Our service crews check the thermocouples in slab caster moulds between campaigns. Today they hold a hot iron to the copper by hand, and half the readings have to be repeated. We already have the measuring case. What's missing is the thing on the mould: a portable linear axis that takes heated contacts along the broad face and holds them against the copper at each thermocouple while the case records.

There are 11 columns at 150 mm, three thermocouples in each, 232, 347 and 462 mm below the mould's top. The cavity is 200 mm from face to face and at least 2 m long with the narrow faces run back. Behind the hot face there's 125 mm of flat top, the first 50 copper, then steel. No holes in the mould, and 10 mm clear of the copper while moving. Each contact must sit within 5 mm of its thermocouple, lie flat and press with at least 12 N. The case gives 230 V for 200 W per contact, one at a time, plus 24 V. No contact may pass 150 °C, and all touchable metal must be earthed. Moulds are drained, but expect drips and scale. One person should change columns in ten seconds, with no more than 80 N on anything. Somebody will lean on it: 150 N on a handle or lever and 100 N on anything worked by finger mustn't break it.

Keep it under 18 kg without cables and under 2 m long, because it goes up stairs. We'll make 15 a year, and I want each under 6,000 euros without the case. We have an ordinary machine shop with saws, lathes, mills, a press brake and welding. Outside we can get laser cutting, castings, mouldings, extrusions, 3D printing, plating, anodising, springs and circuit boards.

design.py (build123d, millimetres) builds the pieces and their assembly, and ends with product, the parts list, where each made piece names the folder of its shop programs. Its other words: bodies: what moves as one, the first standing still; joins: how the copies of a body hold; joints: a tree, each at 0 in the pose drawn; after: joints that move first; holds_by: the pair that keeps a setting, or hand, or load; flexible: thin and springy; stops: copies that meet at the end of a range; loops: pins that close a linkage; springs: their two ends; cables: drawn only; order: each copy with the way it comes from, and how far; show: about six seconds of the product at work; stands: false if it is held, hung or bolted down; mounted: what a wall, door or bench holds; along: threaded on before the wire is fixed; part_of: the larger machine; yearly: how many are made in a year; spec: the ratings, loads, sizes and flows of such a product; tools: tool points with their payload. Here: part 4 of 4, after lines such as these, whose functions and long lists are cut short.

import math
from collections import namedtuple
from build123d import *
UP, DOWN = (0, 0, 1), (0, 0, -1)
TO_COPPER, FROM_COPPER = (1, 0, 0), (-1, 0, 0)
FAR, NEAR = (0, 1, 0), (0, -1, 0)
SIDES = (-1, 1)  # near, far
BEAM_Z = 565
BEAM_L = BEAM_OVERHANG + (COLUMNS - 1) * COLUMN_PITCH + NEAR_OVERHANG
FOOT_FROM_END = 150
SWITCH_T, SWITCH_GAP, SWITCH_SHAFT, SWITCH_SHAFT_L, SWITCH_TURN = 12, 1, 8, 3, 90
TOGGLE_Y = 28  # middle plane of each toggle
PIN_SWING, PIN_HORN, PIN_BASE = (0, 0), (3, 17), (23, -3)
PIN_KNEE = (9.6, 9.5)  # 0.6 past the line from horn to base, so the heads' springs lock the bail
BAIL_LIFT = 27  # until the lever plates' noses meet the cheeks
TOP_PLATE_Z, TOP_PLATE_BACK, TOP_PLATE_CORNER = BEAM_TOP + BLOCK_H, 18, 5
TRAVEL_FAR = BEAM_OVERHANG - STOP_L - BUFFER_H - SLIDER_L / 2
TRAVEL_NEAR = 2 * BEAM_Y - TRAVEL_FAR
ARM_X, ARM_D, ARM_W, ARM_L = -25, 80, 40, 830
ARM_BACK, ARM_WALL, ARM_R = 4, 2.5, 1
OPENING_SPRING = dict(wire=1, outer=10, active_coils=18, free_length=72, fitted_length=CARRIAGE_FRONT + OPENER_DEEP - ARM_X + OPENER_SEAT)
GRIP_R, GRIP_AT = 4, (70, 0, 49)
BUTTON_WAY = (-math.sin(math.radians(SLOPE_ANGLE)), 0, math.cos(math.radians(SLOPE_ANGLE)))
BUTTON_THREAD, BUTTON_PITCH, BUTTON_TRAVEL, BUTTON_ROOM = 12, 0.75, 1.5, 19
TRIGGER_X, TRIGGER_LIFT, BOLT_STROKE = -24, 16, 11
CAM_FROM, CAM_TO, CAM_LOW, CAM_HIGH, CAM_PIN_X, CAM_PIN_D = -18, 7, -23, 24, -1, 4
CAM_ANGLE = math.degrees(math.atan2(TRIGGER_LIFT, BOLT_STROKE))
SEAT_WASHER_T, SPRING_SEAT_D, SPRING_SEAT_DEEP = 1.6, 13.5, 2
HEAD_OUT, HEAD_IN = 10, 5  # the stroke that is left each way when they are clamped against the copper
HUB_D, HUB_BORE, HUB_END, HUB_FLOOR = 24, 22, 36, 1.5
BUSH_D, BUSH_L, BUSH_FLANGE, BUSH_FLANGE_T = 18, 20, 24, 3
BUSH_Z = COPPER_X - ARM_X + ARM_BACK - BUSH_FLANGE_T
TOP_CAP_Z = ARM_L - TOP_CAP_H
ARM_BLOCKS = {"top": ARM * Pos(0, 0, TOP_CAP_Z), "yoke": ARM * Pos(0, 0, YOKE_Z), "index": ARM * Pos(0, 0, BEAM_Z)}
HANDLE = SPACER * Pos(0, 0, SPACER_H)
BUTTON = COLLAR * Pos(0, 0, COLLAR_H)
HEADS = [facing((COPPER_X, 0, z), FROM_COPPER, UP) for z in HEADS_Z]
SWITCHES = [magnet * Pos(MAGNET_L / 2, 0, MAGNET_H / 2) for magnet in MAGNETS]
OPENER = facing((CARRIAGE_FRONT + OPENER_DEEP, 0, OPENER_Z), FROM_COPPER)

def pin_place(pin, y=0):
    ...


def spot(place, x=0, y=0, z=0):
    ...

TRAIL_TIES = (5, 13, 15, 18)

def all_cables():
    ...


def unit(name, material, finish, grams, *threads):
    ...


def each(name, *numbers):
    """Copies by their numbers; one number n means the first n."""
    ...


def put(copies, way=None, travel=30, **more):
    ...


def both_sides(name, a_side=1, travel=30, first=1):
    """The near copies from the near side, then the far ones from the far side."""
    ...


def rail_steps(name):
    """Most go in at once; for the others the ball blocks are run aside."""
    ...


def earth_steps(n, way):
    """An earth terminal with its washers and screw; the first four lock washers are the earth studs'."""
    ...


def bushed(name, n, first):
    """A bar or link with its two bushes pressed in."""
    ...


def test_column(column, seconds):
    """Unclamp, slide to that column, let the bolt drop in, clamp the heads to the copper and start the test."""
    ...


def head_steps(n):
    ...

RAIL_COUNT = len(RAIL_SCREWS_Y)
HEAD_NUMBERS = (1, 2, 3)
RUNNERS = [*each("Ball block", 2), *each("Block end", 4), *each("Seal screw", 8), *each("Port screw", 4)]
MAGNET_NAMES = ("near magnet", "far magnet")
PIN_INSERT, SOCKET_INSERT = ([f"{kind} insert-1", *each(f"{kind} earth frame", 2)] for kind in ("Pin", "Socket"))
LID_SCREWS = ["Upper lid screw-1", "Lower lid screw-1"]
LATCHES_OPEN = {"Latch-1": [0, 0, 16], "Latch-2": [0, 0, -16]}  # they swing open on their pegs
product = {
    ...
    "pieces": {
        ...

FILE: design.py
        "Cable tie": {**unit("cable tie 3.6 x 140, nylon, 180 N", "pa66", "black plastic", 0.7), "flexible": True},
    },
    "bodies": {
        "guide": ["Beam-1"],
        **{name: [f"Magnet lever-{n}"] for n, name in enumerate(MAGNET_NAMES, 1)},
        "carriage": [*RUNNERS, "Top plate-1", *each("Top plate screw", 4), *each("Grease nipple", 2), "Near side plate-1", "Far side plate-1", *each("Side screw", 8),
                     "Bottom plate-1", "Slider-1", *each("Slider screw", 2), "Opening spring-1", *each("Guide angle", 2), *each("Guide screw", 4), *each("Right cheek", 2), *each("Left cheek", 2),
                     *each("Cheek screw", 8), *each("Toggle pin", 4), *each("Pin clip", 4), "Earth washer-3", "Earth terminal-3", "Earth terminal sleeve-3", "Lock washer-7", "Earth screw-3",
                     *each("Cable tie", 2, 3, 4)],  # these ties ride on the loose cables
        "arm": ["Channel-1", "Lid-1", *LID_SCREWS, "Top cap-1", "Cap screw-1", "Bottom cap-1", *each("Bottom screw", 2), "Yoke-1", "Yoke shim-1", *each("Yoke screw", 4), *each("Back screw", 6),
                "Near adapter-1", "Far adapter-1", *each("Toggle bar", 2), *each("Toggle bush", 4), *each("Lug dowel", 2), *each("Adapter dowel", 2), *each("Jack screw", 2), *each("Jack nut", 2),
                *each("Lug screw", 2), *each("Adapter screw", 2), *each("Stop angle", 2), *each("Angle screw", 4), *each("Angle nut", 4), "Spacer-1", "Handle-1",
                *each("Handle insert", 2), *each("Handle screw", 2), "Button collar-1", "Button body-1", "Ready lamp-1", "Stem guide-1", "Guard tube-1", "Index housing-1", *each("Housing screw", 2),
                "Head carrier-1", *each("Carrier screw", 4), *each("Head bush", 3), *each("Head spring", 3), "Trigger spring-1", *each("Standoff", 4), *each("Standoff screw", 4), "Sensor board-1",
                *each("Board screw", 4), "Socket plate-1", *each("Socket plate screw", 2), *each("Head socket", 3), *each("Head plug", 3), "Trunk sleeve-1", *each("Lead holder", 3),
                *each("Earth tag", 4), *each("Earth stud", 4), *each("Lock washer", 6), "Arm thermocouple-1", "Sensor screw-1", *each("Earth washer", 2), *each("Earth terminal", 2), *each("Earth terminal sleeve", 2), *each("Earth screw", 2),
                "Connector gasket-1", "Connector base-1", *each("Connector screw", 4), *PIN_INSERT, *SOCKET_INSERT, *each("Insert screw", 8), "Hood-1", *each("Latch", 2), "Gland-1",
                "Cable wrap-1", "Cable tie-1"],  # the latches are hinged; they stand still at work
        "bail": ["Bail-1", *each("Lever plate", 4), *each("Toggle pin", 5, 6, 7, 8), *each("Pin clip", 5, 6, 7, 8)],
        "near link": ["Link-1", *each("Toggle bush", 5, 6)],
        "far link": ["Link-2", *each("Toggle bush", 7, 8)],
        "trigger": ["Trigger stem-1", "Finger bar-1", "Stem pin-1", "Pull bar-1", "Seat washer-1"],
        "bolt": ["Index bolt-1", "Cam pin-1"],
        "button": ["Start button-1"],
        **{f"head {n}": [*[f"{name}-{n}" for name in ("Head sleeve", "Contact tip", "Heater", "Heater screw", "Thermocouple", "Thermal cutout", "Heat break", "Lead sleeve", "Key plate", "Head circlip")],
                         *each("Tip screw", 3 * n - 2, 3 * n - 1, 3 * n)] for n in HEAD_NUMBERS},  # each tip rocks a little on its sleeve
    },
    "joins": [
        *[[plug, "Rail-1", "press"] for plug in each("Rail plug", RAIL_COUNT)],
        *[[plate, "Bail-1", "weld"] for plate in each("Lever plate", 4)],  # TIG, along the plates' ends
        *[[pad, seat, "glue"] for pad, seat in zip(each("Foot pad", 4), each("Foot post", 2) + each("Foot", 2))],  # contact adhesive
        *[[nipple, "Top plate-1", "press"] for nipple in each("Grease nipple", 2)],
        *[[f"Toggle bush-{2 * k + n}", eye, "press"] for k, eye in enumerate(each("Toggle bar", 2) + each("Link", 2)) for n in (1, 2)],
        *[[f"Toggle pin-{first + n}", f"{hand} cheek-{n}", "press"] for first in (0, 2) for n in (1, 2) for hand in ("Right", "Left")],
        *[[f"Toggle pin-{first + n}", f"Lever plate-{2 * n - k}", "press"] for first in (4, 6) for n in (1, 2) for k in (0, 1)],
        *[[pin, "Yoke-1", "press"] for pin in each("Lug dowel", 2) + each("Adapter dowel", 2)],
        ["Lid-1", "Channel-1", "snap"],
        ["Guard tube-1", "Yoke-1", "glue"],  # epoxy
        *[[f"Head socket-{n}", other, "snap"] for n in HEAD_NUMBERS for other in ("Socket plate-1", f"Head plug-{n}")],
        *[[one, "Handle-1", "press"] for one in each("Handle insert", 2)],  # knurled and melted in
        ["Button collar-1", "Handle-1", "glue"], ["Ready lamp-1", "Handle-1", "glue"],  # epoxy
        ["Stem guide-1", "Top cap-1", "press"], ["Stem pin-1", "Trigger stem-1", "press"], ["Cam pin-1", "Index bolt-1", "press"],
        *[[bush, "Head carrier-1", "press"] for bush in each("Head bush", 3)],
        *[[f"{name}-{n}", f"Contact tip-{n}", "glue"] for n in HEAD_NUMBERS for name in ("Thermocouple", "Thermal cutout")],  # heat-conducting silicone cement
        *[[f"Lead sleeve-{n}", f"Head sleeve-{n}", "glue"] for n in HEAD_NUMBERS],  # silicone adhesive
        *[[holder, "Channel-1", "glue"] for holder in each("Lead holder", 3)],
        *[["Trunk sleeve-1", holder, "glue"] for holder in each("Lead holder", 2, 3)],
        *[[f"Head circlip-{n}", f"Head sleeve-{n}", "snap"] for n in HEAD_NUMBERS],
    ],
    "joints": [
        {"name": "travel", "type": "slide", "on": "guide", "moves": "carriage", "at": [0, 0, TOP_PLATE_Z], "axis": FAR, "range": [TRAVEL_NEAR, TRAVEL_FAR],
         "after": {"bail": BAIL_LIFT, "trigger": TRIGGER_LIFT}, "holds_by": ["Index bolt-1", "Beam-1"]},  # held at each column, free between them
        {"name": "swing", "type": "hinge", "on": "carriage", "moves": "arm", "at": pin_place(PIN_SWING), "axis": FAR},  # 4 degrees, as the toggles let it
        {"name": "bail", "type": "hinge", "on": "arm", "moves": "bail", "at": pin_place(PIN_HORN), "axis": NEAR, "range": [0, BAIL_LIFT],
         "holds_by": ["Lever plate-1", "Right cheek-1"]},  # open, the opening spring presses the plates' noses on the cheeks; shut, it lies past centre on them
        *[{"name": name, "type": "hinge", "on": "guide", "moves": name, "at": spot(switch), "axis": TO_COPPER, "range": [0, SWITCH_TURN], "holds_by": [f"Magnet lever-{n}", f"Magnet-{n}"]}  # 0 is on
          for n, (name, switch) in enumerate(zip(MAGNET_NAMES, SWITCHES), 1)],
        *[{"name": name, "type": "hinge", "on": "carriage", "moves": name, "at": pin_place(PIN_BASE, s * TOGGLE_Y), "axis": FAR} for name, s in zip(("near link", "far link"), SIDES)],
        {"name": "trigger", "type": "slide", "on": "arm", "moves": "trigger", "at": [ARM_X + TRIGGER_X, 0, TOP_CAP_Z], "axis": UP, "range": [0, TRIGGER_LIFT]},
        {"name": "index", "type": "slide", "on": "arm", "moves": "bolt", "at": [ARM_X - ARM_BACK, 0, BEAM_Z], "axis": FROM_COPPER},
        {"name": "start", "type": "slide", "on": "arm", "moves": "button", "at": spot(BUTTON), "axis": [-v for v in BUTTON_WAY], "range": [0, BUTTON_TRAVEL]},
        *[{"name": f"head {n}", "type": "slide", "on": "arm", "moves": f"head {n}", "at": spot(head, z=BUSH_Z + BUSH_L / 2), "axis": FROM_COPPER, "range": [-HEAD_OUT, HEAD_IN], "holds_by": "load"}  # the copper
          for n, head in zip(HEAD_NUMBERS, HEADS)],
    ],
    "loops": [
        *[{"between": [name, "bail"], "at": pin_place(PIN_KNEE, s * TOGGLE_Y), "axis": FAR} for name, s in zip(("near link", "far link"), SIDES)],
        {"between": ["trigger", "bolt"], "type": "slot", "at": [ARM_X + TRIGGER_X + CAM_PIN_X, 0, BEAM_Z], "axis": FAR, "along": [math.cos(math.radians(CAM_ANGLE)), 0, math.sin(math.radians(CAM_ANGLE))]},
    ],
    "stops": [
        {"joint": "travel", "at": TRAVEL_NEAR, "between": ["Slider-1", "Buffer-1"]},
        {"joint": "travel", "at": TRAVEL_FAR, "between": ["Slider-1", "Buffer-2"]},
        *[{"joint": "bail", "at": at, "between": ["Lever plate-1", "Right cheek-1"]} for at in (0, BAIL_LIFT)],
        *[{"joint": "trigger", "at": at, "between": ["Pull bar-1", "Cam pin-1"]} for at in (0, TRIGGER_LIFT)],
        *[{"joint": f"head {n}", "at": at, "between": [f"{name}-{n}", f"Head bush-{n}"]} for n in HEAD_NUMBERS for at, name in ((-HEAD_OUT, "Key plate"), (HEAD_IN, "Head sleeve"))],
    ],
    "springs": [
        {"copy": "Opening spring-1", "from": ["carriage", spot(OPENER)], "to": ["arm", spot(OPENER, z=OPENING_SPRING["fitted_length"])]},
        {"copy": "Trigger spring-1", "from": ["trigger", spot(ARM_BLOCKS["index"], TRIGGER_X, 0, CAM_HIGH + SEAT_WASHER_T)], "to": ["arm", spot(ARM_BLOCKS["yoke"], TRIGGER_X, 0, SPRING_SEAT_DEEP)]},
        *[{"copy": f"Head spring-{n}", "from": [f"head {n}", spot(head, z=HUB_END)], "to": ["arm", spot(head, z=BUSH_Z)]} for n, head in zip(HEAD_NUMBERS, HEADS)],
    ],
    "cables": all_cables(),
    "tools": [{"on": "Contact tip-2", "at": spot(HEADS[1]), "payload_kg": 0}],  # it carries its heads and nothing else
    "order": [
        put("Beam-1"),
        put(each("Rail nut", RAIL_COUNT), FAR, BEAM_L), put(each("Stop nut", 1, 2), NEAR, 60), put(each("Stop nut", 3, 4), FAR, 60),
        put(each("Foot nut", 1, 2), NEAR, FOOT_FROM_END + 40), put(each("Foot nut", 3, 4), FAR, FOOT_FROM_END + 40),
        put(["Rail-1", *RUNNERS], UP), *rail_steps("Rail screw"), *rail_steps("Rail plug"),
        {"group": "deck", "steps": [put("Top plate-1"), put(each("Grease nipple", 2), UP, 10)]}, put("@deck", UP), put(each("Top plate screw", 4), UP),
        put(["Near side plate-1", "Far side plate-1"], FROM_COPPER),
        {"group": "underside", "steps": [put("Bottom plate-1"), put("Slider-1", UP), put(each("Slider screw", 2), DOWN)]},
        put("@underside", DOWN), put(each("Side screw", 8), FROM_COPPER), put(each("Guide angle", 2), FROM_COPPER), put(each("Guide screw", 4), FROM_COPPER),
        put(each("Right cheek", 2) + each("Left cheek", 2), UP), put(each("Cheek screw", 8), UP, 40),
        put(each("Stop block", 2), DOWN), put(each("Stop screw", 4), DOWN), put("Buffer-1", FAR, 15), put("Buffer-2", NEAR, 15),
        put(each("Foot", 2), TO_COPPER), put(each("Foot screw", 4), TO_COPPER, 100), put(each("Foot post", 2), DOWN), put(each("Post screw", 4), UP),
        put(each("Foot pad", 1, 2), DOWN), put(each("Foot pad", 3, 4), TO_COPPER), put(each("Magnet", 2) + each("Magnet lever", 2), TO_COPPER, 50), put(each("Magnet screw", 4), UP),
        *both_sides("End plate"), *both_sides("End screw", 2), *earth_steps(3, FROM_COPPER), *earth_steps(4, FAR),
        {"group": "arm", "steps": [
            put("Channel-1"),
            {"group": "carrier", "steps": [
                put("Head carrier-1"), put(each("Head bush", 3), TO_COPPER), put("Socket plate-1", UP), put(each("Socket plate screw", 2), UP), put(each("Head socket", 3), DOWN),
                put("Arm thermocouple-1", FROM_COPPER), put("Sensor screw-1", FROM_COPPER)]},
            put("@carrier", FROM_COPPER, 90), put(each("Carrier screw", 4), TO_COPPER),
            *[step for n in HEAD_NUMBERS for step in head_steps(n)],
            *[put(each(name, 4), FROM_COPPER, 80) for name in ("Earth tag", "Lock washer", "Earth stud")], put(each("Head plug", 3), path=[[0, 0, -15], [-50, 0, 0]]),
            put("Bottom cap-1", DOWN), put(each("Bottom screw", 2), TO_COPPER),
            put(each("Standoff", 4), FROM_COPPER, 80), put(each("Standoff screw", 4), TO_COPPER), put("Sensor board-1", FROM_COPPER, 80), put(each("Board screw", 4), FROM_COPPER, 80),
            {"group": "index", "steps": [put("Index housing-1"), put("Index bolt-1", TO_COPPER, 60), put("Pull bar-1", UP, 50), put("Cam pin-1", NEAR), put("Seat washer-1", UP, 220),
                                         put("Trigger spring-1", UP, 220), put("Yoke-1", UP, 170), put("Trigger stem-1", UP), put("Stem pin-1", NEAR), put("Guard tube-1", UP, 200)]},
            put("@index", FROM_COPPER, 100), put(each("Housing screw", 2), TO_COPPER), put("Yoke shim-1", FROM_COPPER, 80), *both_sides("Yoke screw", 2), put(each("Back screw", 4), TO_COPPER),
            *both_sides("Lug dowel"), *both_sides("Adapter dowel"), put("Near adapter-1", NEAR), put("Far adapter-1", FAR),
            bushed("Toggle bar", 1, 1), bushed("Toggle bar", 2, 3), put("@Toggle bar 1", NEAR), put("@Toggle bar 2", FAR),
            put(each("Jack screw", 2), DOWN, 15), put(each("Jack nut", 2), DOWN, 15), *both_sides("Lug screw"), *both_sides("Adapter screw"),
            *both_sides("Stop angle"), *both_sides("Angle screw", 2), put(each("Angle nut", 1, 2), path=[[0, 6, 0], [-70, 0, 0]]), put(each("Angle nut", 3, 4), path=[[0, -6, 0], [-70, 0, 0]]),
            put("Connector gasket-1", TO_COPPER), put(["Connector base-1", *each("Latch", 2)], TO_COPPER), put(each("Connector screw", 4), TO_COPPER, 40, aside=LATCHES_OPEN), put(PIN_INSERT, TO_COPPER, 40), put(each("Insert screw", 4), TO_COPPER),
            {"group": "top", "steps": [
                put("Handle-1"), put(each("Handle insert", 2), DOWN), put("Ready lamp-1", UP), put("Button collar-1", BUTTON_WAY), put(["Button body-1", "Start button-1"], BUTTON_WAY, 40),
                put("Spacer-1", DOWN), put("Top cap-1", DOWN), put("Stem guide-1", DOWN), put(each("Handle screw", 2), DOWN, 70)]},
            put("@top", UP, 90), put("Finger bar-1", TO_COPPER), put("Cap screw-1", NEAR), put(each("Back screw", 5, 6), TO_COPPER),
            *earth_steps(1, NEAR), *earth_steps(2, NEAR),
            {"group": "trunk", "steps": [put("Trunk sleeve-1"), put("Lead holder-2", UP, 130), put("Lead holder-3", UP)]},
            put("@trunk", FROM_COPPER, 50), put("Lead holder-1", FROM_COPPER, 50), put("Lid-1", FROM_COPPER), put(LID_SCREWS, FROM_COPPER)]},
        put("Opening spring-1", FROM_COPPER, 45), put("@arm", FROM_COPPER, 80),
        bushed("Link", 1, 5), bushed("Link", 2, 7), put("@Link 1", TO_COPPER), put("@Link 2", TO_COPPER),
        {"group": "lever", "steps": [put("Bail-1"), put(each("Lever plate", 4), UP)]},
        put("@lever", path=[[0, 0, 22], [90, 0, 0]]),
        put(each("Toggle pin", 1, 3, 5, 7), NEAR), put(each("Toggle pin", 2, 4, 6, 8), FAR), put(each("Pin clip", 8), UP, 10),
        {"group": "plug", "steps": [put("Hood-1"), put(SOCKET_INSERT, FROM_COPPER), put(each("Insert screw", 5, 6, 7, 8), FROM_COPPER), put("Gland-1", TO_COPPER), put("Cable wrap-1", TO_COPPER)]},
        put("@plug", TO_COPPER, aside=LATCHES_OPEN), put(each("Cable tie", len(TRAIL_TIES)), in_place="tied"),
    ],
    "show": [
        *test_column(1, 0.5),
        *test_column(7, 1.5),
    ],
    "stands": False,
    "mounted": [*each("Foot pad", 2), *each("Magnet", 2)],
    "part_of": "slab caster mould",
    "spec": {
        "grams": 15000,
        "volts": 230, "watts": 200, "hot": {f"Heater-{n}": 150 for n in HEAD_NUMBERS},  # one head heats at a time, and its cut-out is chosen to keep the tip below this
        "work": [{"drive": "trigger", "by": "finger", "out": "index", "travel": BOLT_STROKE, "newtons": 3}],
        "loads": [*[{"on": f"Contact tip-{n}", "newtons": 26, "way": FROM_COPPER, "at": spot(head)} for n, head in zip(HEAD_NUMBERS, HEADS)],
                  *[{"on": "Handle-1", "newtons": 150, "way": way, "at": spot(HANDLE, *GRIP_AT)} for way in (UP, TO_COPPER)],  # carried by the grip; leant on
                  {"joint": "bail", "newtons": 150}, {"joint": "trigger", "newtons": 100}],
    },
}
